Hand-over note after the visit to a farm-machinery dealer's demonstration team.

They need a driven tabletop model of a four-wheeled asparagus harvester, to show growers how selective picking works. It goes to indoor fairs and meetings. Their own technicians will assemble and repair it, ten a year.

**Size and driving**
- Packs into a case of 340 × 290 × 200 mm inside; no more than 1.5 kg.
- Turns round on a table 0.8 m deep, and also drives diagonally.
- At least 0.15 m/s, and climbs a 1 in 10 display ramp with 200 g of samples on its back.
- Passes over standing model spears 35 mm tall.

**Picking**
- Spears are soft, 2 to 3 mm thick and 5 g at most, anywhere in a strip 60 mm wide.
- It leaves a stub of 5 mm at most and puts the spear in a container on board, within 10 s.
- Nothing that picks may push with more than 10 N, since visitors reach in.
- Bumping a model stone while creeping forward with the picker down must not break it.

**Power and control**
- 4.8 V from rechargeable AA cells, for which they have chargers; changed without tools.
- 8 hours standing lit, or 3 hours driving. No lead to the table.
- Driven by radio from a tablet, which also shows the picking spot. It should sense an object ahead.
- Visitors on either side can stop all motion at once; lamps and radio stay on.

Colours are red, black and off-white.

The maker is a small model and prototype shop. It will not build moulds for ten sets, and one technician assembles each machine, so nothing should need setting by feel.

# The design

**What the table and the ramp ask for**

I size the drives for the brief's limits: 1.5 kg plus 200 g of samples, or 16.7 N. On a 1 in 10 ramp the slope takes 1.7 N and rolling at 5% another 0.8 N, so 2.5 N in all. An uneven table can put the whole weight on two diagonal wheels, 8.3 N each. With a friction of 0.8 the side force at such a tyre is 6.7 N. These two forces size the legs.

**Turning inside 0.8 m**

The wheelbase is 195 mm, with the steering axes 180 mm apart. With front steering only and the inner wheel at 45°, the centreline radius is 195 + 90 = 285 mm and the front outer corner sweeps a circle of 0.93 m. That fails. With all four wheels steered the radius is 97.5 + 90 = 187.5 mm. The farthest corner, at the rear tray, then sweeps 355 mm, a circle of 0.71 m. Steering all wheels the same way gives the diagonal travel.

**A motor inside each leg**

A micro gearmotor lying on the wheel's axis is 32 mm deep behind its face, too deep for a slim leg, and its gearbox would carry the wheel. I stand it upright in a leg of 19 by 24 mm and turn the drive through two stock mitre gears. The axle runs in two 3 × 7 × 3 flanged bearings, so the gearbox is spared the wheel's load and carries only the gears' tooth forces.

The leg's cover holds both the axle and the motor. One gear is set against a 0.3 mm shim and the other against a 1.5 mm spacer, in view, before the leg closes.

Each wheel has 0.027 N m rated. Four wheels of 26 mm radius push 4 × 0.027 / 0.026 = 4.2 N, against the 2.5 N needed. At 80 rpm the speed is 0.22 m/s.

**Steering without loading the servo**

The tyre's middle is 21 mm outboard of the steering axis. Dragging an evenly loaded wheel round takes 4.2 N × 0.8 × 21 mm = 0.07 N m. A 13 g servo gives a third of its 0.18 N m stall torque continuously, 0.06 N m, so mounting the leg straight on it falls short. An 18-tooth pinion on a 32-tooth sector raises this to 0.096 N m, with 0.29 N m at peak. With the weight on two diagonal wheels the drag is 0.14 N m, which only the peak covers, so repeated steering at a standstill has to be tested.

The leg hangs on an 8 mm aluminium kingpin in two bearings 22 mm apart. Bending at the lower one is 6.7 × 88 + 8.3 × 21 = 760 N mm, about 21 MPa in the slit tube. The motor's lead is laid in through the 1.5 mm slit with its plug on, and only twists as the leg turns.

**Bringing a blade straight down**

The picker must descend about 75 mm beside a standing spear. A 100 mm swinging arm would move its tip 7 mm fore and aft over that height and drag on the spear. I use two straight axes on size 7 profile rails: across, from -39 to 51 mm, and down, 75.5 mm.

An M3 screw on the 48 rpm lift motor would move 0.4 mm/s. A 14-tooth pinion of module 0.8 on a rack gives 28 mm/s, and 47 mm/s on the faster cross motor. Beam and cross slide are 6061 aluminium, each with its rack and its rail groove in the same piece. Machining therefore sets the cross mesh; the lift motor's seat is printed.

Current limits hold the motors to 8.0 N down and 5.6 N across. The head is light and the gear trains hold it, so there is no brake.

**Cutting, gripping and giving way**

A thin blade of hardened 420 steel shears against a fixed jaw, while a soft pad presses the spear to that jaw. A sprung probe stops the lift after 74.5 mm. The cut is then 4.2 mm above the table at the jaw's middle.

The head hangs on a pin 47 mm above the blade, and a spring 12 mm below the pin holds it forward. At 2.7 N the blade gives way at 2.7 × 12 / 47 = 0.7 N and can swing back 8°, about 6.5 mm.

The spear is dropped into a basket at the right, whose inboard wall is a chute. The picker may cross there only when a Hall switch reports the lift raised.

**Shells and metal for ten sets**

The body, roof, pods, legs and tray are PA12, powder printed with 2 mm walls on the large shells. This needs no mould and builds bosses, ribs and sockets in. Bearing seats are reamed afterwards. Visible shells are painted.

Axles are turned in 303 stainless and pinions are hobbed. Grille and picker plate are laser-cut 304, side rails are bent 5052 sheet, and the floor is 2 mm ABS. Motors, servos, bearings, rails, mitre gears and tyres are bought.

**Power, stops and leads**

Four AA cells of 2.5 Ah feed everything through a 2 A resettable fuse. Each pod has a stop button. Their break switches lie in series in the gate of one transistor that feeds all drives, so either one cuts motion and leaves lamps and radio on. An ESP32 provides the radio. A camera looks at the picking strip and a range sensor looks through the nose.

One harness enters each pod through a window in the body wall. The gantry's leads roll in a trough as it crosses and hang in a loop beside the lift, tied at both ends of each loop.

**Order of assembly and service**

The gantry is built complete, screwed to the floor with board and cell holder, and raised into the body. Legs, servos and pod boards go on the pod frames, which are then screwed to the body's sides. The pod covers slide on from the side and take three screws each from below, so servos and pod boards can be reached for repair. Tray, basket, cells and roof follow. The roof is held by magnets and lifts off by hand to change cells; the basket pulls off its magnets to be emptied.

**Check against the brief**

- Case: met. 260 × 305 × 180 mm with wheels straight; about 317 mm long at most with the front wheels turned.
- Mass: estimated at 1.4 kg, of which the modelled pieces are 1.36 kg and leads and the boards' parts the rest; to be weighed.
- Turning and diagonal travel: met, in a 0.71 m circle.
- Speed and ramp: met by calculation, 0.22 m/s unloaded and about 0.18 on the ramp against 0.15, and 4.2 N against 2.5 N. If only two wheels grip, each needs 0.033 N m, above its rating but under its peak of 0.086.
- 200 g on the back: met. Even at the tray's far edge it pulls the two screws with only 2 × 59 / 26 = 4.5 N.
- Passing over 35 mm spears: met between the legs, where the basket is lowest, at 44 mm.
- Strip: met, 71 mm (from -39 to 32) against 60.
- Stub: to be tested. By calculation it is 3.8 to 4.7 mm along the jaw on a flat table, which leaves printed parts only 0.3 mm to spare. Only 1 mm of lift remains after the probe trips, so a dip in the table spoils the pick. A lower cut and a longer lift have to be worked out.
- Cutting 2 to 3 mm spears of 5 g: to be tested. The jaw has 0.05 N m / 21.5 mm = 2.3 N at the spear, of which the pad's squeeze takes a part.
- Time: met from above the spear. Down 2.7, cut 0.1, up 2.7, across at most 1.9 and release 0.5 s make 7.9 s. A full cycle that starts at the basket takes about 9.8 s before any time for starting and stopping, and is to be tested. The controller must therefore bring the picker back over the strip after each release.
- Push under 10 N: not shown, to be measured. The lift gives 8.0 N plus about 0.7 N of its own weight, but 9.6 N in all if the teeth lose nothing. Its current limit must be lowered to leave room for the limit's own spread.
- Guarding the knife from visitors' fingers: missed. Its 0.15 mm land is meant to keep it from cutting skin, which is to be tested. The fixed jaw needs a shroud whose mouth takes a 3 mm spear but no child's fingertip. Its fit under the blade has to be worked out, since the basket's rim leaves less than 2 mm there when the lift crosses 6 mm below its top; so have the spear's fall through the mouth and the closer aim it needs.
- Stone: to be tested. The first 6.5 mm is soft. After that the plate's rear lip takes the push: at rated drive it sees about 125 MPa, but holding full drive against the stone would bend it. While the picker is down, the controller therefore holds the wheel motors to 0.027 / 0.086 = 31% of full voltage, so that a stall gives only rated drive. Reversing into a stone has no release, so the controller must raise the picker first.
- 8 hours lit: to be tested. At 0.3 A the cells last 8.3 h; if every lamp and board draws its full 0.36 A, 6.9 h. The camera, 0.04 A, therefore runs only for picking, and the lamps are dimmed by 0.05 A. The full draw is then 0.27 A, which gives 9.3 h.
- 3 hours driving: to be tested. With 0.5 A for the drives the cells last 2.5 / 0.8 = 3.1 h, or 2.9 h with every lamp and board at full draw. The same 0.27 A gives 2.5 / 0.77 = 3.2 h, if the drives take no more than their 0.5 A.
- AA cells at 4.8 V, changed without tools, no lead to the table: met, 4 × 1.2 V under the lift-off roof.
- Stops on both sides: met for the drives' supply. On the ramp only the gear trains then hold the machine, which is to be tested.
- Radio, picture and sensing ahead: fitted, to be tested.
- Stopping at the table's edge: missed. The range sensor does not watch for it. A sensor at each corner must look down and stop the wheels short of it. Its place, with the steered wheel out of its view, and its lead and plug on the pod board have to be worked out. The stopping distance has to be tested, and their current adds to the 0.27 A. Eight hours lit allow 2.5 / 8 = 0.31 A, which leaves them 0.04 A.
- Ten a year without moulds or setting by feel: met for the moulds and the cross gears. Printed parts place the other gears, and their tolerance has to be checked against the teeth's play. The blade's gap is set with a 0.3 mm feeler. A gauge for centring each servo on a straight wheel is still to be drawn.
- Colours: met on body, tray, roof, pod covers, legs and rims. Grey legs and silver rims would fall outside the three colours, so the legs are painted black and the rims off-white. Missed on the basket and the picker's printed parts, which are still grey and must be dyed black.

The basket interlock depends on a sensor and software. If it fails, the picker meets the basket with the limited force of the cross or lift motor; whether both withstand it has to be tested.

The model that follows has neither the knife's shroud nor the sensors for the table's edge. It must not be released without them.

design.py (build123d, millimetres) builds the pieces and their assembly, and ends with product, the parts list, where each made piece names the folder of its shop programs. Part 1 of 4:

FILE: design.py
"""Driven tabletop model of a four-wheel-steered asparagus harvester.

x runs across, y aft from the foot of the nose, z up from the table. The body shells share that origin.
"""

import functools
import math

from build123d import *


# ---------------------------------------------------------------- shells
WALL = 2  # all sintered shells
GAP = 0.3  # between panels, and across a printed socket and what is glued into it
LEAN = 3  # the noses overhang their feet by this angle
BAY_X, BAY_L, BAY_Z = 77, 242, 86  # half width, length, underside
CREASE_Z, CREASE_R = 141, 8  # where the nose turns into the bonnet
BROW_Y, BROW_R = 33, 12  # where the bonnet turns into the top
SEAM_Y, ROOF_Z = 62, 164  # front edge of the roof
TAIL_Y, TAIL_Z = 227, 158  # rear edge of the roof
SILL_Z = 128  # the roof stands on the bay's walls here, just below the pods' tops
BAY_BEVEL, POD_BEVEL, BLEND = 4.5, 4, 3
GRILLE_UP, GRILLE_H, GRILLE_TOP, GRILLE_FOOT, GRILLE_R = 18, 22, 136, 116, 7.5  # widths to the sharp corners
GRILLE_SINK, GRILLE_T, GRILLE_LEDGE = 1.8, 0.8, 1.5
MESH_HOLE, MESH_PITCH = 1, 1.8
BADGE_W, BADGE_H, BADGE_R, BADGE_T = 19, 12, 5, 1
SLOT_UP, SLOT_W, SLOT_H = 37, 16, 2.5
SENSOR_HOLES, SENSOR_DEEP = 20, 6.5  # range sensor behind the slot, its field set to 15 degrees
ANTENNA_Y, ANTENNA_PITCH, ANTENNA_SHANK, ANTENNA_SHANK_L = 50, 61, 2.4, 6  # the antennas are dummies
WHIP_H, WHIP_D, WHIP_FOOT_D, WHIP_FOOT_H = 16, 2, 3, 7
STUB_H, STUB_D = 11, 4
PORT_Y, PORT_Z, PORT_W, PORT_H = 30, 119, 26, 12  # harness window between bay and pod
MAGNET_D, MAGNET_H, MAGNET_X, MAGNET_YS = 3, 2, 70.5, (70, 231)  # weak enough for the roof to lift before the robot does
ROOF_RIBS, ROOF_RIB_H = (115, 215), 5
INSERT_D, INSERT_L, INSERT_HOLE, BOSS_D = 4, 4, 5.5, 8  # M3 heat-set inserts
M2_CLEAR, M16_CLEAR, PILOT_2 = 2.2, 1.8, 1.6
CAP_HEAD, SUNK_HEAD, M2_FLATS, SET_SCREW = 3.8, 4.5, 4, 2.5  # of M2 screws and nuts; all set screws are M2.5
M3_WIDE = 3.8  # where screws stand far apart in a print
FRAME_SCREWS = ((5, 92.5), (8, 121), (122.5, 117), (236.5, 94), (236.5, 123.5))  # y, z: a pair beside each leg
FRAME_PEGS, PEG_D = ((9, 112), (185, 112)), 4  # y, z
FLOOR_SCREWS = [(s * x, y) for s in (1, -1) for x, y in ((69, 17), (71, 127), (45, 236))]
TRAY_X, TRAY_Y0, TRAY_Y1, TRAY_Z0, TRAY_Z1 = 119, 245, 301, 91, 111
TRAY_RIM_W, TRAY_RIM_H, TRAY_WALL, TRAY_GRIP, TRAY_RIB_PITCH = 3, 8, 1.5, (16, 4), 22
TRAY_SCREW_X, TRAY_SCREW_Z, TRAY_TAB_W, TRAY_TAB_TOP = 45, 117, 14, 126

POD_X, POD_FRONT, POD_REAR, POD_Z, POD_TOP, POD_R = 125, -2, 244, 82, 130, 7
BELLY_Z, BELLY_YS, BELLY_R = 63, (55, 64, 166, 206), 6
LAMP_X, LAMP_UP, LAMP_W, LAMP_H, LAMP_R = 98, 17, 21, 12, 3
SCREEN_Y, SCREEN_Z, SCREEN_W, SCREEN_H, SCREEN_R = 227, 112, 23, 21, 1.5
PANE_T, PANE_LEDGE = 1, 1.2
KEY_YS, KEY_Z, KEY_D, KEY_HEAD, KEY_PROUD = (221, 234), 95, 1.8, 2.6, 0.8  # the keys are dummies and the screen only glows
KEY_SEAM_Z = 87  # a short seam under the keys
HATCH_Y, HATCH_Z, HATCH_W, HATCH_H, HATCH_R, SEAM_W = 16.5, 108.5, 25, 27, 3, 0.5
STOP_Y, STOP_Z, STOP_TRAVEL = 13, 89, 1.5
BUTTON_D, BUTTON_H, BUTTON_OUT, BUTTON_NECK, BUTTON_NECK_L = 5.4, 3, 2, 3.6, 1.5
BUTTON_FLANGE, BUTTON_FLANGE_T, BUTTON_L, BUTTON_BORE_L, BUTTON_GRIP = 7.8, 0.8, 5.3, 3, 0.1  # the flange keeps it behind the cover
SWITCH_W, SWITCH_L, SWITCH_STEM, SWITCH_FACE = 5.8, 7, 2, 119.5
COVER_SCREW_X, COVER_SCREWS = 83, ((45, POD_Z), (122.5, BELLY_Z), (237.5, POD_Z))  # y, z
LED_Y, BACKLIGHT_X, BACKLIGHT_H, BACKLIGHT_T = 4.2, 119, 16, 2.5

# ---------------------------------------------------------------- legs and wheels
LEG_X, AXLE_YS, AXLE_Z, STEER = 90, (25, 220), 26, 45
LEG_W, LEG_D, LEG_RS, LEG_TOP = 19, 24, (6, 3), 81  # its edges' radii inboard and outboard
LEG_SPLIT = 6  # the cover is all that lies further outboard
LEG_SCREWS = [(s * 8.6, z) for s in (1, -1) for z in (33, 70)]  # y, z
APEX_X, BULKHEAD, CRADLE_WALL, CRADLE_SHOULDER, CRADLE_PLAY = -1.6, 1.7, 1.5, 3, 0.2  # the mitre gears' common apex; the motor's cradle on the cover
MITRE_M, MITRE_TEETH, MITRE_FACE, MITRE_BACK, MITRE_HUB, MITRE_SCREW = 0.5, 20, 2.5, 11, 8, 8.5  # stock gear, mounting distance 11
SHIM_D, SHIM_T, SPACER_T = 4.5, 0.3, 1.5  # one gear is set against a shim on its bearing, the other against a spacer on the motor's boss
BUFFER_D, BUFFER_H, BUFFER_SQUEEZE = 6, 2, 0.4  # a rubber foot in the leg presses the motor into its cradle
WHEEL_BEARING = (3, 7, 3, 8.1, 0.8)  # F683: bore, outside, width, flange, its thickness
STEER_BEARING = (8, 12, 3.5, 13.6, 0.8)  # MF128
HUB_D, HUB_END = 12.5, 19
WHEEL_OFFSET, TYRE_W, TYRE_WALL, TREAD = 21, 21, 2, 1.8
LUGS, LUG_W, LUG_ANGLE = 15, 3, 44
RIM_R, RIM_SEAT_R, RIM_W, RIM_LIP, RIM_WALL, RIM_WEB = 13.8, 12.6, 18, 1, 1.3, 2
AXLE_D, AXLE_FLAT, AXLE_START, AXLE_FLAT_END = 3, 2.5, 1.8, 8.8
AXLE_COLLAR_D, AXLE_COLLAR_L, AXLE_FLANGE_D, AXLE_FLANGE_T, AXLE_PILOT_D, AXLE_PILOT_L = 4.2, 0.7, 13, 3, 4, 3
WHEEL_SCREWS, WHEEL_SCREW_R, WHEEL_SCREW_HOLE = 4, 4.5, 2.4  # ISO 273 medium for M2
KINGPIN_D, KINGPIN_BORE, KINGPIN_MOUTH, KINGPIN_FLAT, KINGPIN_TOP = 8, 4.2, 5, 7.2, 119.2
KINGPIN_FLANGE_D, KINGPIN_FLANGE_T, KINGPIN_PILOT_D, KINGPIN_PILOT_L, KINGPIN_SCREW_R = 18, 2, 7, 2, 6.9
KINGPIN_SHOULDER_D, KINGPIN_SHOULDER_Z, KINGPIN_SLIT = 9.2, 86, 1.5  # the motor's lead is laid in through the slit, with its plug on
CLIP_GROOVE, CLIP_T, CLIP_D, CLIP_PLAY = 6, 0.7, 12, 0.4  # DIN 6799 size 6; it keeps the leg on if the sector's clamp slips
TOWER_D, SECTOR_Z, SECTOR_T, SECTOR_BOSS, SECTOR_HUB = 17, 111.7, 5, 0.5, 13
SECTOR_SCREW_R, SECTOR_EARS, SECTOR_EAR_R, SLIT = 7, (-3, 5), 10, 0.8  # the sector's slit hub is drawn shut on the kingpin
MODULE, BACKLASH, SECTOR_TEETH, SECTOR_KEPT, SERVO_PINION_TEETH = 0.8, 0.1, 32, 11, 18
SERVO_OFFSET, SERVO_Z, DECK_T = (16, 12), 100.9, 4  # outboard and toward the pod's middle; the ears' seat
SERVO_SLIDE, SERVO_BOSS = 4.5, 5  # the servo is lowered so far outboard, where its lead passes the deck, and then slid home
SERVO_PINION_T, SERVO_PINION_SOCKET = 4.5, 2.7
PUSH_FIT, BEARING_GRIP = 0.1, 0.05  # interference in acetal, and of a bearing in reamed nylon

# N20 gearmotor with encoder
N20_W, N20_H, N20_GEARS, N20_CAN, N20_BACK = 12, 10, 9, 15, 32
N20_SHAFT, N20_FLAT, N20_SHAFT_L, N20_BOSS, N20_BOSS_H, N20_HOLES = 3, 2.5, 10, 4, 0.8, 9
# micro servo, 13 g
SERVO_L, SERVO_W, SERVO_EARS, SERVO_EAR_T, SERVO_HOLES = 22.8, 12.2, 32.3, 2.5, 27.8
SERVO_UP, SERVO_DOWN, SERVO_AXIS, SERVO_COLLAR, SERVO_COLLAR_H = 6.8, 15.9, 6.1, 11.6, 4
SPLINE_D, SPLINE_H, SPLINE_TEETH = 4.8, 3, 21
# miniature profile rail, size 7
RAIL_W, RAIL_H, RAIL_PITCH, RAIL_SEAT = 7, 4.8, 15, 2.5
CARRIAGE_W, CARRIAGE_L, CARRIAGE_H, CARRIAGE_GAP, CARRIAGE_HOLES = 17, 22.5, 8, 1.5, (8, 12)

# ---------------------------------------------------------------- harvesting bay
FLOOR_T, SHEET = 2, 1.5
WELL_X, WELL_YS, VENT_YS = 62, (132, 205), (213, 228)  # the picker works through the well
SIDE_X, SIDE_Y, SIDE_L, SIDE_H, SIDE_FOOT = 74, 178, 88, 39, 12
FOOT_X, FOOT_HOLES, CLINCH_HOLE = 67, (-38, 0, 38), 4.2  # M3 self-clinching nuts
SIDE_PERFORATION, SIDE_PITCH, SIDE_ROWS = 4, 10, (98, 110, 122)
BRACKET_SCREW_Y, BRACKET_T = 158, 4  # camera mount and cable trough are screwed to the side rails
# Each rail lies in a milled groove of the piece that also bears its rack, and each carriage in a slot of the piece that also bears the motor.
GROOVE, GROOVE_PLAY, MESH_PLAY, PILOT_PLAY, MOTOR_WALL = 0.5, 0.05, 0.1, 0.05, 1.5  # the centre distance is opened by MESH_PLAY
BEAM_T, BEAM_ZS, BEAM_SCREW_ZS, BEAM_TAP_L = 4, (111.5, 127.5), (114.5, 122.5), 5
CROSS_RAIL_Z, CROSS_RAIL_L, CROSS_CARRIAGE_X, CROSS_MOTOR_X, CROSS_STOP_Z, CROSS_LEFT = 117, 115, 10, 16, 123, -39
CROSS_RACK, LIFT_RACK = (-18, 22), (-32, 2)  # a rack's ends are counted in teeth from its pinion
SLIDE_Y, SLIDE_T, SLIDE_COLUMN, COLUMN_ZS, SLIDE_WING, WING_ZS = 199.5, 3.5, 9.5, (55, 156), 21.5, (105, 148)
LEDGE_H, LEDGE_T, MOTOR_POCKET, CORNER_R = 2.5, 1.5, (11.6, 13), 1.6  # a ledge at each end of the column stops the lift
LIFT_RAIL_L, LIFT_MOTOR_Z = 100, 145
PINION_TEETH, PINION_OUT, PINION_T, PINION_HUB_D, PINION_HUB_L = 14, 3.4, 3.5, 8, 4.6
HEAD_Z, HEAD_X, SHELF_T, BASE_T, LUG_T, HEAD_SCREW_X, HEAD_SCREW_Y = 130, 6, 5, 3, 2.5, 3.4, 175
PLATE_T, PLATE_Y, PLATE_FOOT, LIP_Z = 1, 163, 99, 111  # the plate's rear lip ends the release
SHOULDER_X, SHOULDER_ZS, PLATE_FOOT_X = 11, (108, 118), 2.5
PIN_Y, PIN_Z, PIN_D, PIN_L, PIN_GRIP, EYE_R, TILT, RELEASE = 167.5, 125, 2, 18, 0.05, 3, 6, 8  # the pin stands over the blade, which dips only 1.2 as it gives
CUTTER_Y, CUTTER_FACE = 9, -35  # from the pin, across and along the tilted axis
SLEEVE_WALL, SLEEVE_FRONT, SLEEVE_L, DECK_Y, DECK_TOP, NOSE_Z = 1.3, -8.5, 23.5, -15, 2, 103
SPRING_X, SPRING_Z, SPRING_L, SPRING_FREE, SPRING_D, SPRING_WIRE, SPRING_COILS = -10.4, 113, 15.4, 12.8, 3, 0.4, 19  # lengths to the outside of each hook's wire
SPRING_TENSION = 1  # initial tension, N
HOOK_X, HOOK_LUG_T = -9.3, 1.6  # each hook passes a hole, and bears on the far face of the web beside it
SWING, PEG_R, STOP_PEG_D = 25, 11.5, 2.6  # a peg on the swing jaw runs in a slot of the fixed jaw, whose ends stop it open and shut
CRANK_TOP, CRANK_T, CRANK_HUB, CLAMP_SCREW_Y, CLAMP_EARS = -3.2, 7, 8.5, 4.3, (-2.4, 5.8)
JAW_REACH, JAW_L, JAW_T, PAD_T, PAD_GAP = 26, 9, 4, 6, 0.3  # shut, the soft pad is squeezed 1.7 to 2.7 by a spear of 2 to 3
BLADE_T, BLADE_LEAD, BLADE_GAP, BLADE_BEVEL, BLADE_LAND, BLADE_TIP_R = 0.5, 0.5, 0.3, 20, 0.15, 1  # it shears against the fixed jaw, so a land keeps its edge too blunt to cut skin
BLADE_SCREWS, BLADE_RELIEF = ((-7.8, -13), (-2.8, -9)), 1.2
PROBE_AT, PROBE_D, PROBE_L, PROBE_OUT, PROBE_TRAVEL, PROBE_TRIP = (4.5, 159.5, 78.5), 2.4, 20, 5.5, 3, 1.5
BASKET_XS, BASKET_YS, BASKET_ZS, BASKET_FOOT_X = (44, 76), (135, 183), (44, 70), 71  # its inboard wall is a chute, down which the spear slides clear of the jaws
BASKET_WALL, BASKET_FLANGE, BASKET_NOTCH, BASKET_MAGNET_YS, BUTTON_HEAD = 1.2, 3, 4, (149, 169), (5.7, 1.65)
CAMERA_AT, CAMERA_DIP, CAMERA_W = (-66.5, 144, 114), 58, 9  # on the left, across the well from the basket
STRIP_Y, STRIP_L, STRIP_W, STRIP_LEAD_X = 126, 100, 8, 55
# The moving leads roll in a trough as the gantry crosses, and hang in a loop beside the lift. Each end of each loop is tied on a tongue.
TONGUE_W, TONGUE_T, TONGUE_L, TONGUE_HEAD, TIE_W, TIE_T, TIE_HEAD = 10, 2, 6.5, 1.5, 2.5, 1, (5, 4.7, 3.6)
ROLL_Y, ROLL_ZS, ROLL_X, TROUGH_END, TROUGH_H = 127, (130.5, 150.5), 12, 66, 3.5  # ROLL_X is the moving tongue's tip
HANG_X, HANG_YS, SADDLE_R, LOOP_SLACK, MOTOR_CORE, GANTRY_CORE = -15, (137, 155), 3.7, 4, 1.4, 1.1
ARM_XS, ARM_BRIDGE_YS, ARM_SCREW_XS, ARM_SCREW_Z = (16, 21), (141, 149), (13.5, 18.5), 144
HALL, HOME_GAP, CROSS_HOME_Y, LIFT_HOME_Y = (4, 3.2, 1.5), 1.5, 145, 182  # a Hall switch trips about 3 before the lift's top stop, and one before the basket's end
HOME_WINDOW = 6  # the picker passes over the basket so far below the lift's top stop, wherever its home switch trips

# ---------------------------------------------------------------- electrics
BOARD_T = 1.6
HOLDER_AT, HOLDER_W, HOLDER_L, HOLDER_H, HOLDER_FLOOR = (-36, 92), 63, 58, 15, 1.5
CELL_D, CELL_L, CELL_PITCH, CELL_BAY = 14.3, 50.3, 15.3, 14.6  # IEC HR6 (AA)
ROCKER_AT, ROCKER_HOLE = (-37, 35), (19.2, 13)
MAIN_AT, MAIN_SIZE, MAIN_HOLES, STANDOFF = (35, 75), (66, 90), (58, 82), 6
POD_BOARD_AT, POD_BOARD_SIZE, POD_BOARD_HOLES = (84, 122.5, 92), (84, 36), (77, 29)
CELL_FUSE, CELL_FUSE_Y = (8, 9, 3), 50  # sleeved, in the holder's plus lead
JST = {"SH": (1, 3, 2.9, 4.3, 6.3), "PH": (2, 3.9, 4.5, 6, 8), "XH": (2.5, 4.9, 5.75, 7, 9.8), "VH": (3.96, 3.9, 8.5, 10.9, 16.5)}  # pitch, ends, width, socket's and plug's height
MAIN_PLUGS = {  # family, ways, x, y, turn
    "J1": ("VH", 2, -19, -32, 0),  # cells
    "J2": ("XH", 8, 26, -12, -90),  # right pod
    "J3": ("XH", 8, -26, -12, -90),  # left pod
    "J4": ("SH", 6, -19, 40, 0),  # cross motor
    "J5": ("SH", 6, -7, 40, 0),  # lift motor
    "J6": ("SH", 6, 5, 40, 0),  # cutter
    "J7": ("PH", 2, 28, 18, 90),  # probe
    "J8": ("PH", 4, -28, 26, 90),  # camera
    "J9": ("PH", 2, 28, 29, 90),  # light strip
    "J10": ("PH", 4, 19, -33, 0),  # range sensor
    "J11": ("PH", 3, 18, 40, 0),  # the lift's home switch
    "J12": ("PH", 3, 28, 7, 90),  # the cross travel's home switch
}
POD_PLUGS = {
    "J1": ("XH", 8, 0, 12.5, 0),  # harness
    "J2": ("SH", 6, -25, 12.5, 0),  # wheel motors; these plugs pass the steering bearings and the sector
    "J3": ("SH", 6, 25, 12.5, 0),
    "J4": ("XH", 3, -36.5, 0, 90),  # servos
    "J5": ("XH", 3, 36.5, 0, 90),
    "J6": ("PH", 2, -27, -13, 0),  # headlight and screen
    "J7": ("PH", 2, 27, -13, 0),
    "J8": ("PH", 2, 0, -13, 0),  # stop switch
}

# ---------------------------------------------------------------- worked out
FLOOR_TOP = BAY_Z + FLOOR_T
FRAME_X = BAY_X + WALL  # outboard face of the pod frame's wall
TOWER_ZS = (KINGPIN_SHOULDER_Z + STEER_BEARING[4], SECTOR_Z - STEER_BEARING[4])
CLIP_Z = SECTOR_Z + SECTOR_T + CLIP_PLAY
SERVO_TOP = SERVO_UP + SERVO_COLLAR_H + SPLINE_H
SERVO_MID = SERVO_AXIS - SERVO_L / 2
SERVO_ANGLE = math.degrees(math.atan2(SERVO_OFFSET[1], SERVO_OFFSET[0]))
GEAR_BACK = APEX_X + MITRE_BACK
MOTOR_Z = AXLE_Z + MITRE_BACK + SPACER_T + N20_BOSS_H  # the wheel motor's face
BUFFER_AT = (APEX_X - N20_H / 2 - BUFFER_H + BUFFER_SQUEEZE, 0, MOTOR_Z + N20_GEARS + BUFFER_D / 2 + 0.5)
KEY_SLOT_X = APEX_X + MITRE_SCREW + 1.5
COLLAR_X = HUB_END + WHEEL_BEARING[4]
FLANGE_X = COLLAR_X + AXLE_COLLAR_L
WEB_X = FLANGE_X + AXLE_FLANGE_T
SLIDE_BACK = SLIDE_Y + SLIDE_T
BEAM_X = SIDE_X - SHEET
BEAM_Y = SLIDE_BACK + CARRIAGE_H - 2 * GROOVE  # its front face
BEAM_SCREW_Y = BEAM_Y + BEAM_T / 2
CROSS = (CROSS_LEFT, BEAM_X - SLIDE_WING)
CROSS_RAIL_X = CROSS_CARRIAGE_X + CROSS[1] + (CARRIAGE_L - CROSS_RAIL_L) / 2
CROSS_STOP_X = CROSS_CARRIAGE_X + CROSS[0] - (CARRIAGE_L + CAP_HEAD) / 2
PINION_R = MODULE * PINION_TEETH / 2
RACK_PITCH = math.pi * MODULE
CROSS_RACK_Z = BEAM_ZS[1] - MODULE
CROSS_MOTOR = (CROSS_MOTOR_X, SLIDE_BACK - MOTOR_WALL, CROSS_RACK_Z + PINION_R + MESH_PLAY)
LIFT_MOTOR = (-SLIDE_COLUMN - PINION_R - MESH_PLAY, SLIDE_Y - PINION_OUT - PINION_HUB_L, LIFT_MOTOR_Z)
LIFT_RAIL_Z = sum(COLUMN_ZS) / 2
LIFT_CARRIAGE_Z = COLUMN_ZS[1] - LEDGE_T - CARRIAGE_L / 2
LIFT = 2 * (LIFT_CARRIAGE_Z - LIFT_RAIL_Z)  # 75.5
LIFT_TOUCH = PROBE_AT[2] - PROBE_OUT  # the probe meets the table; where it trips, the blade is 3 above it
LIFT_Y = SLIDE_Y + GROOVE - CARRIAGE_H
PLATE_BACK = PLATE_Y + PLATE_T
SPRING_Y = PLATE_Y - SPRING_WIRE
HOOK_LUG_Y = SPRING_Y + SPRING_L - SPRING_WIRE - HOOK_LUG_T
SLEEVE_X, SLEEVE_BACK = (N20_W / 2 + 0.2 + SLEEVE_WALL, N20_H / 2 + 0.2 + SLEEVE_WALL)
RELEASED = math.radians(TILT + RELEASE)
LIP_Y = PIN_Y + (CUTTER_Y + SLEEVE_BACK) / math.cos(RELEASED) + (PIN_Z - LIP_Z) * math.tan(RELEASED)
CRANK_FOOT = CRANK_TOP - CRANK_T
PAD_SEAT = -PAD_GAP - PAD_T
ARM_Z = ROLL_ZS[1] - TONGUE_T  # the cable arm's underside
HOME_Z = ROLL_ZS[1] - MAGNET_H - 1 - HOME_GAP  # top of both posts under the cable arm
ROLL_FIXED_X = ROLL_X + (CROSS[1] + CROSS[0]) / 2  # the fixed tongue's root

X, Y, Z = Vector(1, 0, 0), Vector(0, 1, 0), Vector(0, 0, 1)
UP, DOWN = (Align.CENTER, Align.CENTER, Align.MIN), (Align.CENTER, Align.CENTER, Align.MAX)
CUT = Mode.SUBTRACT


def tan(degrees):
    return math.tan(math.radians(degrees))


def at(origin, z=Z, x=None):
    """A place whose z axis points along z."""
    return Plane(origin, x_dir=x, z_dir=z).location


def block(xs, ys, zs, mode=Mode.ADD):
    """A rib, pad or pocket between three pairs of coordinates."""
    with Locations(Vector(sum(xs), sum(ys), sum(zs)) / 2):
        Box(*(abs(b - a) for a, b in (xs, ys, zs)), mode=mode)


def boss(starts, way, d, length, mode=Mode.ADD):
    """Round bosses or holes from each start along way."""
    with Locations(*[at(start, way) for start in starts]):
        Cylinder(d / 2, length, align=UP, mode=mode)


def corners(size):
    return [(i * size[0] / 2, j * size[1] / 2) for i in (1, -1) for j in (1, -1)]


def rail_holes(length):
    spaces = (length - 10) // RAIL_PITCH
    return [(k - spaces / 2) * RAIL_PITCH for k in range(spaces + 1)]


NOSE = Plane((0, 0, BAY_Z), x_dir=X, z_dir=(0, -1, -tan(LEAN)))
POD_NOSE = Plane((0, POD_FRONT, POD_Z), x_dir=X, z_dir=NOSE.z_dir)
POD_SIDE = Plane.YZ.offset(POD_X)
LAMP_Z = POD_Z + LAMP_UP
FAN = Rot(0, 0, SERVO_ANGLE)  # the middle of the sector's teeth
SECTOR_SCREW = FAN * at((-SECTOR_SCREW_R, SECTOR_EARS[0], 0), -Y)
CUTTER = Location((0, PIN_Y, PIN_Z), (TILT, 0, 0)) * Pos(0, CUTTER_Y, CUTTER_FACE)  # the cutter motor's face
CAMERA = Plane(CAMERA_AT, x_dir=Y, z_dir=(1, 0, -tan(CAMERA_DIP)))


# ================================================================ bay, roof and tray
def bevelled(part, x, low, size, blend):
    """Bevels the edges of the side faces at +-x that lie above low, and softens the bevel."""
    rim = lambda shape, across: [e for e in shape.edges() if abs(abs(e.center().X) - across) < 0.01 and e.bounding_box().size.X < 0.01 and e.center().Z > low]
    part = part.chamfer(size, None, rim(part, x))
    return part.fillet(blend, rim(part, x) + rim(part, x - size)) if blend else part


@functools.cache
def bay_body(inset=0):
    """Nose, bonnet and roof as one body; with an inset, the room inside it, open below."""
    low, far = BAY_Z - 10, BAY_L + 30
    with BuildPart() as blank:
        with BuildSketch(Plane.YZ) as side:
            Polygon((10 * tan(LEAN), low), (far, low), (far, ROOF_Z + (TAIL_Z - ROOF_Z) * (far - SEAM_Y) / (TAIL_Y - SEAM_Y)), (SEAM_Y, ROOF_Z),
                    (BROW_Y, ROOF_Z), ((BAY_Z - CREASE_Z) * tan(LEAN), CREASE_Z), align=None)
            for y, z, r in ((0, CREASE_Z, CREASE_R), (BROW_Y, ROOF_Z, BROW_R), (SEAM_Y, ROOF_Z, 100), (far, TAIL_Z, 10)):
                fillet(side.vertices().sort_by_distance((y, z, 0))[0], r)
            if inset:
                offset(amount=-inset, kind=Kind.INTERSECTION)
        extrude(amount=BAY_X - inset, both=True)
    with BuildPart() as body:
        add(bevelled(blank.part, BAY_X - inset, BAY_Z, BAY_BEVEL - inset * (2 - math.sqrt(2)), 0 if inset else BLEND))
        if not inset:  # the bevel runs out where the pods meet the nose
            with BuildSketch(Plane.YZ):
                Polygon((0, BAY_Z), (10, BAY_Z), (4, CREASE_Z - 2), (-GRILLE_UP * tan(LEAN), BAY_Z + GRILLE_UP), align=None)
            extrude(amount=BAY_X, both=True)
            block((-BAY_X, BAY_X), (-10, far), (low, BAY_Z), CUT)
        with BuildSketch(Plane.YZ.shift_origin((0, -inset, 0))):  # the tail slopes down to the pods
            Polygon((BAY_L, low), (far + 10, low), (far + 10, 2 * TAIL_Z - SILL_Z), (2 * TAIL_Y - BAY_L, 2 * TAIL_Z - SILL_Z), (BAY_L, SILL_Z), align=None)
        extrude(amount=BAY_X, both=True, mode=CUT)
    return body.part


def grille_outline(grow=0):
    with BuildSketch() as outline:
        Polygon((-GRILLE_FOOT / 2, -GRILLE_H / 2), (GRILLE_FOOT / 2, -GRILLE_H / 2), (GRILLE_TOP / 2, GRILLE_H / 2), (-GRILLE_TOP / 2, GRILLE_H / 2), align=None)
        fillet(outline.vertices(), GRILLE_R)
        if grow:
            offset(amount=grow)
    return outline.sketch


def nose_plane(up, deep=0):
    return Plane(NOSE.location * Pos(0, up, -deep))


def make_bay_shell():
    inner = BAY_X - WALL
    with BuildPart() as ledge:  # the roof's front edge lies on it
        add(bay_body(WALL + 0.2))
        block((-inner + 6, inner - 6), (SEAM_Y - 3, SEAM_Y + 3), (ROOF_Z - 2 * WALL, ROOF_Z), Mode.INTERSECT)
    with BuildPart() as shell:
        add(bay_body())
        add(bay_body(WALL), mode=CUT)
        block((-BAY_X, BAY_X), (SEAM_Y, BAY_L), (SILL_Z, ROOF_Z), CUT)
        add(ledge.part)
        block((-inner + 6, inner - 6), (SEAM_Y - 4, SEAM_Y - 1), (ROOF_Z - 2 * WALL, ROOF_Z - 1))
        # grille recess with a sloping rim, open behind
        extrude(nose_plane(GRILLE_UP, 1) * grille_outline(2.5), amount=-GRILLE_SINK - 0.8)
        loft([nose_plane(GRILLE_UP, deep) * grille_outline(grow) for deep, grow in ((-0.1, 1.5), (GRILLE_SINK - GRILLE_T, 0.2), (GRILLE_SINK, 0.2))], ruled=True, mode=CUT)
        extrude(nose_plane(GRILLE_UP) * grille_outline(-GRILLE_LEDGE), amount=-5, mode=CUT)
        # slot, and posts for the sensor behind it
        with BuildSketch(nose_plane(SLOT_UP)):
            SlotOverall(SLOT_W, SLOT_H)
        extrude(amount=-WALL - 1, mode=CUT)
        posts = [nose_plane(SLOT_UP).from_local_coords((s * SENSOR_HOLES / 2, 0, -SENSOR_DEEP)) for s in (1, -1)]
        boss(posts, NOSE.z_dir, 4, SENSOR_DEEP - 1)
        boss(posts, NOSE.z_dir, PILOT_2, 5, CUT)
        # antenna sockets
        seats = [(k * ANTENNA_PITCH, ANTENNA_Y, ROOF_Z) for k in (-1, 0, 1)]
        boss(seats, -Z, 6, ANTENNA_SHANK_L - 1)
        boss(seats, -Z, ANTENNA_SHANK + GAP, ANTENNA_SHANK_L, CUT)
        for s in (1, -1):
            # harness window, and the pod frame's pegs and screws
            with BuildSketch(Plane.YZ.offset(s * BAY_X)):
                with Locations((PORT_Y, PORT_Z)):
                    RectangleRounded(PORT_W, PORT_H, 3)
                with Locations(FRAME_PEGS[0]):
                    Circle((PEG_D + GAP) / 2)
                with Locations(FRAME_PEGS[1]):
                    SlotCenterToCenter(1.5, PEG_D + GAP)
            extrude(amount=-s * WALL, mode=CUT)
            seats = [(s * BAY_X, y, z) for y, z in FRAME_SCREWS]
            boss(seats, -s * X, BOSS_D, INSERT_HOLE + 1)
            for y in MAGNET_YS:
                block((s * (MAGNET_X - 4.5), s * inner), (y - 4.5, y + 4.5), (SILL_Z - 4, SILL_Z))
                boss([(s * MAGNET_X, y, SILL_Z)], -Z, MAGNET_D + GAP, MAGNET_H, CUT)
            boss(seats, -s * X, INSERT_D, INSERT_HOLE, CUT)
        seats = [(s * TRAY_SCREW_X, BAY_L, TRAY_SCREW_Z) for s in (1, -1)]
        for x, _, z in seats:  # posts that take the tray's pull down to the floor
            block((x - BOSS_D / 2, x + BOSS_D / 2), (BAY_L - INSERT_HOLE - 1, BAY_L - 1), (FLOOR_TOP, z + BOSS_D / 2))
        boss(seats, -Y, INSERT_D, INSERT_HOLE, CUT)
        for x, y in FLOOR_SCREWS:
            reach = (x - math.copysign(BOSS_D / 2, x), math.copysign(inner + 0.5, x)) if y < TAIL_Y else (x - BOSS_D / 2, x + BOSS_D / 2)
            block(reach, (y - BOSS_D / 2, y + BOSS_D / 2), (FLOOR_TOP, FLOOR_TOP + INSERT_HOLE + 1))
        boss([(x, y, FLOOR_TOP) for x, y in FLOOR_SCREWS], Z, INSERT_D, INSERT_HOLE, CUT)
    return shell.part


def make_roof():
    inner = BAY_X - WALL
    with BuildPart() as room:
        add(bay_body(WALL))
        for y in ROOF_RIBS:
            top = ROOF_Z + (TAIL_Z - ROOF_Z) * (y - SEAM_Y) / (TAIL_Y - SEAM_Y)
            block((-BAY_X, BAY_X), (y - WALL / 2, y + WALL / 2), (top - WALL - ROOF_RIB_H, top), CUT)
    with BuildPart() as roof:
        add(bay_body())
        add(room.part, mode=CUT)
        block((-BAY_X, BAY_X), (SEAM_Y + GAP, BAY_L), (SILL_Z, ROOF_Z), Mode.INTERSECT)
        for s in (1, -1):
            for y, way in zip(MAGNET_YS, (1, -1)):  # a magnet lug, and a tongue that drops in beside the bay's lug
                block((s * (MAGNET_X - 4.5), s * inner), (y - way * 4.5, y + way * 7), (SILL_Z, SILL_Z + 4))
                block((s * (MAGNET_X - 4.5), s * (inner - GAP)), (y + way * (4.5 + GAP), y + way * 7), (SILL_Z - 3, SILL_Z))
                boss([(s * MAGNET_X, y, SILL_Z)], Z, MAGNET_D + GAP, MAGNET_H, CUT)
        chamfer(roof.edges().group_by(Axis.Z)[0], 0.6)
    return roof.part


def make_tray():
    width, length, middle = 2 * TRAY_X, TRAY_Y1 - TRAY_Y0, (0, (TRAY_Y0 + TRAY_Y1) / 2)
    rim = TRAY_Z1 - TRAY_RIM_H
    with BuildPart() as tray:  # a stacking crate: its body steps in under the rim, and leaves a ledge inside
        for z, inset, radius, mode in ((rim, 0, 2, Mode.ADD), (TRAY_Z0, TRAY_RIM_W, 2, Mode.ADD), (TRAY_Z0 + TRAY_WALL, TRAY_RIM_W + TRAY_WALL, 1, CUT), (rim + TRAY_WALL, TRAY_RIM_W, 1, CUT)):
            with BuildSketch(Plane.XY.offset(z)):
                with Locations(middle):
                    RectangleRounded(width - 2 * inset, length - 2 * inset, radius)
            extrude(amount=TRAY_Z1 - z, mode=mode)
        for x, y in corners((width - TRAY_RIM_W - 1, TRAY_RIB_PITCH)):  # ribs beside the hand holes
            block((x - TRAY_RIM_W / 2, x + TRAY_RIM_W / 2), (middle[1] + y - TRAY_WALL / 2, middle[1] + y + TRAY_WALL / 2), (TRAY_Z0, rim))
        fillet(tray.edges().group_by(Axis.Z)[-1], 0.6)
        with BuildSketch(Plane.YZ):  # hand holes
            with Locations((middle[1], rim - 1)):
                SlotOverall(*TRAY_GRIP)
        extrude(amount=TRAY_X, both=True, mode=CUT)
        for x in (TRAY_SCREW_X, -TRAY_SCREW_X):  # tabs against the bay's tail, and their gussets
            block((x - TRAY_TAB_W / 2, x + TRAY_TAB_W / 2), (BAY_L, TRAY_Y0 + TRAY_RIM_W), (TRAY_Z0, TRAY_TAB_TOP))
            with BuildSketch(Plane.YZ.offset(x)):
                Polygon((TRAY_Y0, TRAY_Z0), (TRAY_Y1 - TRAY_RIM_W, TRAY_Z0), (TRAY_Y0, TRAY_Z1), align=None)
            extrude(amount=WALL / 2, both=True)
        boss([(s * TRAY_SCREW_X, BAY_L, TRAY_SCREW_Z) for s in (1, -1)], Y, M3_WIDE, 10, CUT)
    return tray.part


def mesh_holes():
    """Centres of the grille's diamonds: inside its border, and none further than 1.5 in under the badge's edge."""
    field, step = grille_outline(-GRILLE_LEDGE - 0.6).face(), MESH_PITCH / math.sqrt(2)
    columns, rows = int(GRILLE_TOP / 2 / step), int(GRILLE_H / 2 / step)
    spots = [(i * step, j * step) for j in range(-rows, rows + 1) for i in range(-columns, columns + 1) if (i + j) % 2]
    return [(x, y) for x, y in spots if (abs(x) > BADGE_W / 2 - 1.5 or abs(y) > BADGE_H / 2 - 1.5) and field.is_inside((x, y, 0))]


def make_grille():
    with BuildPart() as grille:
        with BuildSketch():
            add(grille_outline())
            with Locations(*mesh_holes()):
                Rectangle(MESH_HOLE, MESH_HOLE, rotation=45, mode=CUT)
        extrude(amount=GRILLE_T)
    return grille.part


def plaque(width, height, radius, thickness):
    with BuildPart() as part:
        with BuildSketch():
            RectangleRounded(width, height, radius)
        extrude(amount=thickness)
    return part.part


def make_badge():
    return plaque(BADGE_W, BADGE_H, BADGE_R, BADGE_T)


def antenna(steps):
    """A turned pin on a shank: steps of (diameter, top), the last one rounded."""
    with BuildPart() as pin:
        Cylinder(ANTENNA_SHANK / 2, ANTENNA_SHANK_L, align=DOWN)
        for d, top in steps:
            Cylinder(d / 2, top, align=UP)
        fillet(pin.edges().group_by(Axis.Z)[-1], steps[-1][0] / 4)
    return pin.part


def make_whip_antenna():
    return antenna([(WHIP_FOOT_D, WHIP_FOOT_H), (WHIP_D, WHIP_H)])


def make_stub_antenna():
    return antenna([(STUB_D, STUB_H)])


# ================================================================ pods
def pod_outline(inset=0, belly=True):
    """The pod from the side; without its belly it runs on far below."""
    low = POD_Z if belly else BELLY_Z - 10
    under = list(zip(BELLY_YS, (POD_Z, BELLY_Z, BELLY_Z, POD_Z))) if belly else []
    ahead = 1 if belly == "only" else 0
    with BuildSketch() as side:
        Polygon((POD_FRONT + (POD_Z - low) * tan(LEAN) - ahead, low), *under, (POD_REAR + ahead, low), (POD_REAR + ahead, POD_TOP + ahead),
                (POD_FRONT - (POD_TOP - POD_Z) * tan(LEAN) - ahead, POD_TOP + ahead), align=None)
        fillet(side.vertices().group_by(Axis.Y)[-1], POD_R)
        for y, z in under:
            fillet(side.vertices().sort_by_distance((y, z, 0))[0], BELLY_R)
        if inset:
            offset(amount=-inset, kind=Kind.INTERSECTION)
    return side.sketch


@functools.cache
def pod_body(inset=0):
    """The right pod; with an inset, the room inside it, open toward the bay."""
    start = Plane.YZ.offset(BAY_X + 0.2 - inset)
    with BuildPart() as blank:
        extrude(start * pod_outline(inset, belly=False), amount=POD_X - BAY_X - 0.2, dir=X)
    with BuildPart() as under:
        extrude(start * pod_outline(inset, belly="only"), amount=POD_X - BAY_X - 0.2, dir=X)
        if not inset:
            fillet(under.faces().sort_by(Axis.X)[-1].edges().filter_by(lambda e: e.center().Z < POD_Z + 1), 1.5)
    with BuildPart() as body:
        add(bevelled(blank.part, POD_X - inset, POD_Z - 10, POD_BEVEL - inset * (2 - math.sqrt(2)), 0 if inset else BLEND))
        add(under.part, mode=Mode.INTERSECT)
    return body.part


@functools.cache
def make_right_pod_cover():
    with BuildPart() as cover:
        add(pod_body())
        add(pod_body(WALL), mode=CUT)
        for face, spot, (w, h, r) in ((POD_NOSE, (LAMP_X, LAMP_UP), (LAMP_W, LAMP_H, LAMP_R)), (POD_SIDE, (SCREEN_Y, SCREEN_Z), (SCREEN_W, SCREEN_H, SCREEN_R))):
            for grow, deep in ((GAP, PANE_T), (-PANE_LEDGE, WALL + 0.1)):  # a rebate for the pane, and the window
                with BuildSketch(face):
                    with Locations(spot):
                        RectangleRounded(w + 2 * grow, h + 2 * grow, r + grow)
                extrude(amount=-deep, mode=CUT)
        with BuildSketch(POD_SIDE):  # the seam under the keys, and the hatch's seam and catch
            with Locations((sum(KEY_YS) / 2, KEY_SEAM_Z)):
                SlotCenterToCenter(KEY_YS[1] - KEY_YS[0], 1.5 * SEAM_W)
            with Locations((HATCH_Y, HATCH_Z)):
                RectangleRounded(HATCH_W, HATCH_H, HATCH_R)
                RectangleRounded(HATCH_W - 2 * SEAM_W, HATCH_H - 2 * SEAM_W, HATCH_R - SEAM_W, mode=CUT)
            with Locations((HATCH_Y + HATCH_W / 2 - 3, HATCH_Z)):
                SlotOverall(3, 1.2, rotation=90)
        extrude(amount=-SEAM_W, mode=CUT)
        boss([(POD_X, STOP_Y, STOP_Z)], -X, BUTTON_D + 0.8, WALL + 0.1, CUT)
        boss([(POD_X, y, KEY_Z) for y in KEY_YS], -X, KEY_D + GAP, WALL + 0.1, CUT)
        with BuildSketch(Plane.XY.offset(POD_Z)):  # slots that pass the kingpins
            with Locations(*[(LEG_X - 10, y) for y in AXLE_YS]):
                SlotCenterToCenter(20, KINGPIN_FLANGE_D + 1)
        extrude(amount=WALL + 0.1, both=True, mode=CUT)
        boss([(COVER_SCREW_X, y, z) for y, z in COVER_SCREWS], Z, M3_WIDE, WALL, CUT)
    return cover.part


def make_left_pod_cover():
    with BuildPart() as cover:
        add(mirror(make_right_pod_cover(), Plane.YZ, mode=Mode.PRIVATE))
    return cover.part


def servo_place(side, y, inward):
    """The servo beside the leg at y; inward is +1 at the front, -1 at the rear."""
    return at((side * (LEG_X + SERVO_OFFSET[0]), y + inward * SERVO_OFFSET[1], SERVO_Z), Z, inward * Y)


@functools.cache
def make_right_pod_frame():
    """Carries both legs, their servos, the board and the lamps."""
    servo_x, case_l, case_w = LEG_X + SERVO_OFFSET[0], SERVO_L / 2 + 0.25, SERVO_W / 2 + 0.25
    deck_zs, deck_x = (SERVO_Z - DECK_T, SERVO_Z), servo_x + SERVO_W / 2 + 2.4
    board_x, board_y, board_z = POD_BOARD_AT
    with BuildPart() as frame:
        with BuildSketch(Plane.YZ.offset(BAY_X)):
            add(pod_outline(WALL + 0.4))
            with Locations((PORT_Y, PORT_Z)):
                RectangleRounded(PORT_W, PORT_H, 3, mode=CUT)
            with Locations((board_y, 98)):  # a window behind the board
                RectangleRounded(64, 18, 4, mode=CUT)
            with Locations(*FRAME_SCREWS):
                Circle(M3_WIDE / 2, mode=CUT)
        extrude(amount=WALL)
        boss([(BAY_X, y, z) for y, z in FRAME_PEGS], -X, PEG_D, WALL)
        chamfer(frame.edges().group_by(Axis.X)[0], 0.5)
        for y, inward in zip(AXLE_YS, (1, -1)):
            # bearing tower, and the deck in which the servo hangs
            boss([(LEG_X, y, TOWER_ZS[0])], Z, TOWER_D, TOWER_ZS[1] - TOWER_ZS[0])
            block((FRAME_X, LEG_X), (y - TOWER_D / 2 + 2, y + TOWER_D / 2 - 2), TOWER_ZS)
            block((FRAME_X, deck_x if inward > 0 else BACKLIGHT_X), (y - inward * 10.5, y + inward * 24), deck_zs)
            with BuildSketch(Plane.XZ.offset(inward * 12 - y)):  # a rib takes the leg's moment to its pair of screws
                Polygon((FRAME_X, TOWER_ZS[0]), (FRAME_X + 10, TOWER_ZS[0]), (FRAME_X + 10, SERVO_Z), (FRAME_X + 3, POD_TOP - 3), (FRAME_X, POD_TOP - 3), align=None)
            extrude(amount=1.5, both=True)
            with Locations(servo_place(1, y, inward) * Pos(SERVO_MID, 0, 0)):
                with GridLocations(SERVO_HOLES, 1, 2, 1):
                    Cylinder(SERVO_BOSS / 2, DECK_T + 2.5, align=DOWN)
                    Cylinder(PILOT_2 / 2, DECK_T + 2.5, align=DOWN, mode=CUT)
            # the servo's window is open outboard, and the bar at the lead's end stops at its boss
            case_y, window_zs = y + inward * (SERVO_OFFSET[1] + SERVO_MID), (SERVO_Z - DECK_T - 2.5, SERVO_Z)
            block((servo_x - case_w, servo_x + case_w + SERVO_SLIDE), (case_y - case_l, case_y + case_l), window_zs, CUT)
            block((servo_x + SERVO_BOSS / 2 + 0.1, BACKLIGHT_X), (y + inward * 3, y + inward * 24), window_zs, CUT)
            boss([(LEG_X, y, TOWER_ZS[0])], Z, STEER_BEARING[1] - BEARING_GRIP, TOWER_ZS[1] - TOWER_ZS[0], CUT)
        chamfer(frame.edges().filter_by(GeomType.CIRCLE).filter_by(lambda e: abs(2 * e.radius - STEER_BEARING[1]) < 0.1), 0.3)
        # headlight arm, backlight bracket and the stop switch's holder
        block((FRAME_X, LAMP_X + 4), (LED_Y - 2.5, LED_Y), (LAMP_Z - 3, LAMP_Z + 4))
        boss([(LAMP_X, LED_Y, LAMP_Z)], -Y, 3 + GAP, 3, CUT)
        block((BACKLIGHT_X - WALL, BACKLIGHT_X), (SCREEN_Y - 10, SCREEN_Y + 10), (SERVO_Z, SCREEN_Z + BACKLIGHT_H / 2))
        half = (SWITCH_W + GAP) / 2
        block((FRAME_X, SWITCH_FACE), (STOP_Y - 3.5, STOP_Y + 1.5), (STOP_Z - 3, STOP_Z + 3))  # takes a blow on the button to the wall
        block((SWITCH_FACE - SWITCH_L - 2.5, SWITCH_FACE), (STOP_Y - half - 1.5, STOP_Y + half + 1.5), (STOP_Z - half - 1.5, SERVO_Z))
        block((SWITCH_FACE - SWITCH_L, SWITCH_FACE), (STOP_Y - half, STOP_Y + half), (STOP_Z - half, STOP_Z + half), CUT)
        block((SWITCH_FACE - SWITCH_L, SWITCH_FACE), (STOP_Y, STOP_Y + 2 * half), (STOP_Z - 1.5, STOP_Z + 1.5), CUT)
        # posts for the board, and bosses for the cover's screws
        posts = [(board_x, board_y + u, board_z + v) for u, v in corners(POD_BOARD_HOLES)]
        boss(posts, -X, 5, board_x - FRAME_X)
        boss(posts, -X, PILOT_2, 5.5, CUT)
        for y, z in COVER_SCREWS:
            block((FRAME_X, COVER_SCREW_X + BOSS_D / 2), (y - BOSS_D / 2, y + BOSS_D / 2), (z + WALL, z + WALL + INSERT_HOLE + 1))
            boss([(COVER_SCREW_X, y, z + WALL)], Z, INSERT_D, INSERT_HOLE, CUT)
    return frame.part


def make_left_pod_frame():
    with BuildPart() as frame:
        add(mirror(make_right_pod_frame(), Plane.YZ, mode=Mode.PRIVATE))
    return frame.part


def make_headlight_lens():
    return plaque(LAMP_W, LAMP_H, LAMP_R, PANE_T)


def make_screen_pane():
    return plaque(SCREEN_W, SCREEN_H, SCREEN_R, PANE_T)


def make_screen_key():
    with BuildPart() as key:
        Cylinder(KEY_HEAD / 2, KEY_PROUD, align=UP)
        fillet(key.edges().group_by(Axis.Z)[-1], 0.3)
        Cylinder(KEY_D / 2, WALL, align=DOWN)
    return key.part


def make_stop_button():
    """It is pushed lightly on the switch's plunger; the head's underside lies on z = 0."""
    foot = [(0, 0, -BUTTON_L)]
    with BuildPart() as button:
        Cylinder(BUTTON_D / 2, BUTTON_H, align=UP)
        fillet(button.edges().group_by(Axis.Z)[-1], BUTTON_H / 2)
        Cylinder(BUTTON_NECK / 2, BUTTON_NECK_L, align=DOWN)
        boss(foot, Z, BUTTON_D, BUTTON_L - BUTTON_NECK_L)
        boss(foot, Z, BUTTON_FLANGE, BUTTON_FLANGE_T)
        boss(foot, Z, SWITCH_STEM - BUTTON_GRIP, BUTTON_BORE_L, CUT)
    return button.part


# ================================================================ legs and wheels, about the steering axis with +x outboard
@functools.cache
def leg_body():
    with BuildPart() as body:
        with BuildSketch(Plane.YZ):
            with Locations((0, AXLE_Z)):
                Circle(LEG_D / 2)
                Rectangle(LEG_D, LEG_TOP - AXLE_Z, align=(Align.CENTER, Align.MIN))
        extrude(amount=LEG_W / 2, both=True)
        for end, radius in zip((0, -1), LEG_RS):
            fillet(body.faces().sort_by(Axis.X)[end].edges().filter_by(lambda e: e.center().Z < LEG_TOP - 1), radius)
    return body.part

def make_leg():
    half, back, can = N20_W / 2 + 0.1, APEX_X - N20_H / 2 - 0.2, MOTOR_Z + N20_GEARS + N20_CAN
    with BuildPart() as leg:
        add(leg_body())
        split(bisect_by=Plane.YZ.offset(LEG_SPLIT), keep=Keep.BOTTOM)
        block((LEG_SPLIT, KEY_SLOT_X - GAP), (GAP - 1.5, 1.5 - GAP), (AXLE_Z - LEG_D / 2 + 0.5, AXLE_Z - 7))  # closes the cover's key slot
        # gear room, and room for the cover's cradle
        with BuildSketch(Plane.YZ.offset(LEG_SPLIT)):
            with Locations((0, AXLE_Z)):
                Circle(half)
                Rectangle(2 * half, MOTOR_Z - AXLE_Z, align=(Align.CENTER, Align.MIN))
        extrude(amount=back - 0.8 - LEG_SPLIT, mode=CUT)
        cradle = half + CRADLE_WALL + GAP
        block((back, LEG_SPLIT), (-cradle, cradle), (MOTOR_Z - BULKHEAD - GAP, MOTOR_Z + N20_GEARS + CRADLE_SHOULDER + GAP), CUT)
        # room for the can and the encoder, the buffer's seat, and the cable's way up into the kingpin
        block((back, LEG_SPLIT), (-half - GAP, half + GAP), (MOTOR_Z, can + 4.5), CUT)
        boss([BUFFER_AT], X, BUFFER_D + 2 * GAP, BUFFER_H, CUT)
        block((back, LEG_SPLIT), (-4.4, 4.4), (can, LEG_TOP - 4), CUT)
        boss([(0, 0, LEG_TOP)], -Z, KINGPIN_PILOT_D + 0.2, 4, CUT)
        chamfer(leg.edges().filter_by(GeomType.CIRCLE).group_by(Axis.Z)[-1].sort_by(Edge.length.fget)[-1], 0.4)
        block((0, LEG_SPLIT), (-KINGPIN_SLIT / 2, KINGPIN_SLIT / 2), (can, LEG_TOP), CUT)  # the lead is laid in from the cover's side
        boss([(0, s * KINGPIN_SCREW_R, LEG_TOP) for s in (1, -1)], -Z, PILOT_2, 5, CUT)
        boss([(LEG_SPLIT, y, z) for y, z in LEG_SCREWS], -X, PILOT_2, 5.5, CUT)
    return leg.part


def make_leg_cover():
    """It bears both the axle and the motor, so the mitre gears are meshed and set in view, before the leg closes over them."""
    seat, half, gears = GEAR_BACK + SHIM_T + WHEEL_BEARING[4], N20_W / 2 + 0.1, MOTOR_Z + N20_GEARS + CRADLE_PLAY
    mouth, bed = APEX_X - N20_H / 2, APEX_X + N20_H / 2
    with BuildPart() as cover:
        add(leg_body())
        split(bisect_by=Plane.YZ.offset(LEG_SPLIT), keep=Keep.TOP)
        # a spigot that centres it in the gear room
        boss([(LEG_SPLIT, 0, AXLE_Z)], -X, 2 * half - 0.4, 1.5)
        chamfer(cover.edges().group_by(Axis.X)[0], 0.3)
        # the motor's cradle: a shelf for its face, cheeks beside the gearbox, shoulders over its corners, and a bed for the can
        block((mouth, LEG_SPLIT), (-half - CRADLE_WALL, half + CRADLE_WALL), (MOTOR_Z - BULKHEAD, MOTOR_Z + N20_GEARS + CRADLE_SHOULDER))
        block((bed, LEG_SPLIT), (-half, half), (MOTOR_Z, MOTOR_Z + N20_GEARS + N20_CAN))
        block((mouth, bed), (-half, half), (MOTOR_Z, gears), CUT)
        for z, width, height in ((MOTOR_Z - BULKHEAD, SHIM_D + 0.4, BULKHEAD), (gears, 2 * half, CRADLE_SHOULDER)):
            with BuildSketch(Plane.XY.offset(z)):
                with Locations((APEX_X - 5, 0)):
                    SlotCenterToCenter(10, width)
                with Locations((bed, 0)):
                    Rectangle(10, LEG_D, align=(Align.MIN, Align.CENTER), mode=CUT)
            extrude(amount=height, mode=CUT)
        chamfer(cover.edges().filter_by(Axis.Z).group_by(Axis.X)[0].filter_by(lambda e: abs(e.center().Y) > half - 0.01), 0.4)
        # hub for both bearings
        boss([(LEG_SPLIT, 0, AXLE_Z)], X, HUB_D, HUB_END - LEG_SPLIT)
        boss([(seat, 0, AXLE_Z)], -X, MITRE_HUB + 1.4, 6, CUT)
        block((0, KEY_SLOT_X), (-1.5, 1.5), (0, AXLE_Z), CUT)  # lets the key reach the gear's set screw
        boss([(seat, 0, AXLE_Z)], X, WHEEL_BEARING[1] - BEARING_GRIP, HUB_END, CUT)
        chamfer(cover.edges().filter_by(GeomType.CIRCLE).filter_by(lambda e: abs(2 * e.radius - WHEEL_BEARING[1]) < 0.1), 0.2)
        with Locations(*[at((LEG_W / 2, y, z), X) for y, z in LEG_SCREWS]):
            CounterBoreHole(M2_CLEAR / 2, 2.1, LEG_W / 2 - LEG_SPLIT - 1.7, LEG_W / 2 - LEG_SPLIT)
    return cover.part


def make_kingpin():
    """Hollow and slit for the motor's cable."""
    top, shoulder, groove, seat = (z - LEG_TOP for z in (KINGPIN_TOP, KINGPIN_SHOULDER_Z, CLIP_Z, SECTOR_Z))
    with BuildPart() as pin:
        Cylinder(KINGPIN_PILOT_D / 2, KINGPIN_PILOT_L, align=DOWN)
        for d, height in ((KINGPIN_FLANGE_D, KINGPIN_FLANGE_T), (KINGPIN_SHOULDER_D, shoulder), (KINGPIN_D, top)):
            Cylinder(d / 2, height, align=UP)
        chamfer(pin.edges().group_by(Axis.Z)[0] + pin.edges().group_by(Axis.Z)[-1], 0.3)
        with BuildSketch(Plane.XY.offset(groove)):
            Circle(KINGPIN_D)
            Circle(CLIP_GROOVE / 2, mode=CUT)
        extrude(amount=CLIP_T + 0.05, mode=CUT)
        block((KINGPIN_FLAT - KINGPIN_D / 2, KINGPIN_D), (-KINGPIN_D, KINGPIN_D), (seat, top), CUT)
        with Locations(at((0, 0, top)), at((0, 0, -KINGPIN_PILOT_L), -Z)):  # both mouths are eased for the cable
            CounterSinkHole(KINGPIN_BORE / 2, KINGPIN_MOUTH / 2, top, 60)
        block((0, KINGPIN_FLANGE_D), (-KINGPIN_SLIT / 2, KINGPIN_SLIT / 2), (-KINGPIN_PILOT_L, top), CUT)
        boss([(0, s * KINGPIN_SCREW_R, 0) for s in (1, -1)], Z, M2_CLEAR, KINGPIN_FLANGE_T, CUT)
    return pin.part


def make_axle():
    """z counts outboard from the steering axis.."""
    with BuildPart() as axle:
        for d, start, end in ((AXLE_D, AXLE_START, COLLAR_X), (AXLE_COLLAR_D, COLLAR_X, FLANGE_X), (AXLE_FLANGE_D, FLANGE_X, WEB_X), (AXLE_PILOT_D, WEB_X, WEB_X + AXLE_PILOT_L)):
            boss([(0, 0, start)], Z, d, end - start)
        chamfer(axle.edges().group_by(Axis.Z)[0] + axle.edges().group_by(Axis.Z)[-1], 0.3)
        block((AXLE_FLAT - AXLE_D / 2, AXLE_D), (-AXLE_D, AXLE_D), (AXLE_START, AXLE_FLAT_END), CUT)
        with PolarLocations(WHEEL_SCREW_R, WHEEL_SCREWS, 45):
            Hole(1)  # M2
    return axle.part


def make_rim():
    """Dished, with +z outboard from the tyre's middle."""
    side, web, barrel = RIM_W / 2, WEB_X - WHEEL_OFFSET, RIM_SEAT_R - RIM_WALL
    with BuildPart() as rim:
        with BuildSketch(Plane.XZ) as section:
            Polygon((AXLE_PILOT_D / 2 + 0.1, web), (barrel, web), (barrel, -side), (RIM_R, -side), (RIM_R, RIM_LIP - side), (RIM_SEAT_R, RIM_LIP - side),
                    (RIM_SEAT_R, side - RIM_LIP), (RIM_R, side - RIM_LIP), (RIM_R, side), (barrel + 0.8, side), (barrel - 0.2, side - 3), (barrel - 2, side - 3.5),
                    (barrel - 3.5, web + RIM_WEB), (AXLE_PILOT_D / 2 + 0.1, web + RIM_WEB), align=None)
            fillet(section.vertices().group_by(Axis.Y)[-1], 0.5)
            chamfer(section.vertices().group_by(Axis.X)[0].sort_by(Axis.Y)[0], 0.3)  # leads it onto the axle's pilot
        revolve(axis=Axis.Z)
        with PolarLocations(WHEEL_SCREW_R, WHEEL_SCREWS, 45):
            Hole(WHEEL_SCREW_HOLE / 2)
    return rim.part


def tyre_ring(points, radius):
    """Half a section, (r, z) from the bead to the shoulder, mirrored, rounded and spun."""
    with BuildPart() as ring:
        with BuildSketch(Plane.XZ) as section:
            Polygon(*[(r, -z) for r, z in points], *points[::-1], align=None)
            fillet(section.vertices().filter_by(lambda v: v.X > RIM_R + 1), radius)
        revolve(axis=Axis.Z)
    return ring.part


def tyre_hollow():
    """The air room, down to the rim's seat."""
    bead, crown, side = RIM_W / 2 - RIM_LIP, AXLE_Z - TREAD - TYRE_WALL, TYRE_W / 2 - TYRE_WALL
    return tyre_ring([(RIM_SEAT_R - 1, bead - TYRE_WALL - 0.5), (RIM_R + 0.5, bead - TYRE_WALL - 0.5), (17.5, side), (crown - 0.8, side - 1.4), (crown, 3)], 1.8)


def make_tyre():
    """A bought model tyre: a hollow carcass with two staggered rows of slanted lugs."""
    bead, crown, side = RIM_W / 2 - RIM_LIP, AXLE_Z - TREAD, TYRE_W / 2
    with BuildPart() as lug:
        with BuildSketch(Plane.YZ.offset(RIM_R + 3)):
            with Locations((0, side / 2)):
                Rectangle(LUG_W, 17, rotation=LUG_ANGLE)
        extrude(amount=AXLE_Z - RIM_R)
        add(tyre_ring([(20, side - 0.2), (AXLE_Z - 1.8, side - 0.6), (AXLE_Z, 3.5)], 2), mode=Mode.INTERSECT)
    with BuildPart() as tyre:
        add(tyre_ring([(RIM_SEAT_R, bead), (RIM_R + 0.2, bead), (RIM_R + 0.9, bead + 1.4), (18, side + 0.1), (crown - 1.2, side - 1.6), (crown, 3.5)], 3))
        with PolarLocations(0, LUGS):
            add(lug.part)
        with PolarLocations(0, LUGS, 180 / LUGS):
            add(mirror(lug.part, Plane.XY, mode=Mode.PRIVATE))
        add(tyre_hollow(), mode=CUT)
    return tyre.part


# ================================================================ gears and racks
def half_tooth(r, pitch_r, module):
    """Half the angle that an involute tooth of 20 degrees fills at radius r."""
    involute = lambda a: math.tan(a) - a
    base = pitch_r * math.cos(math.radians(20))
    return (math.pi * module - 2 * BACKLASH) / 4 / pitch_r + involute(math.radians(20)) - involute(math.acos(min(1, base / r)))
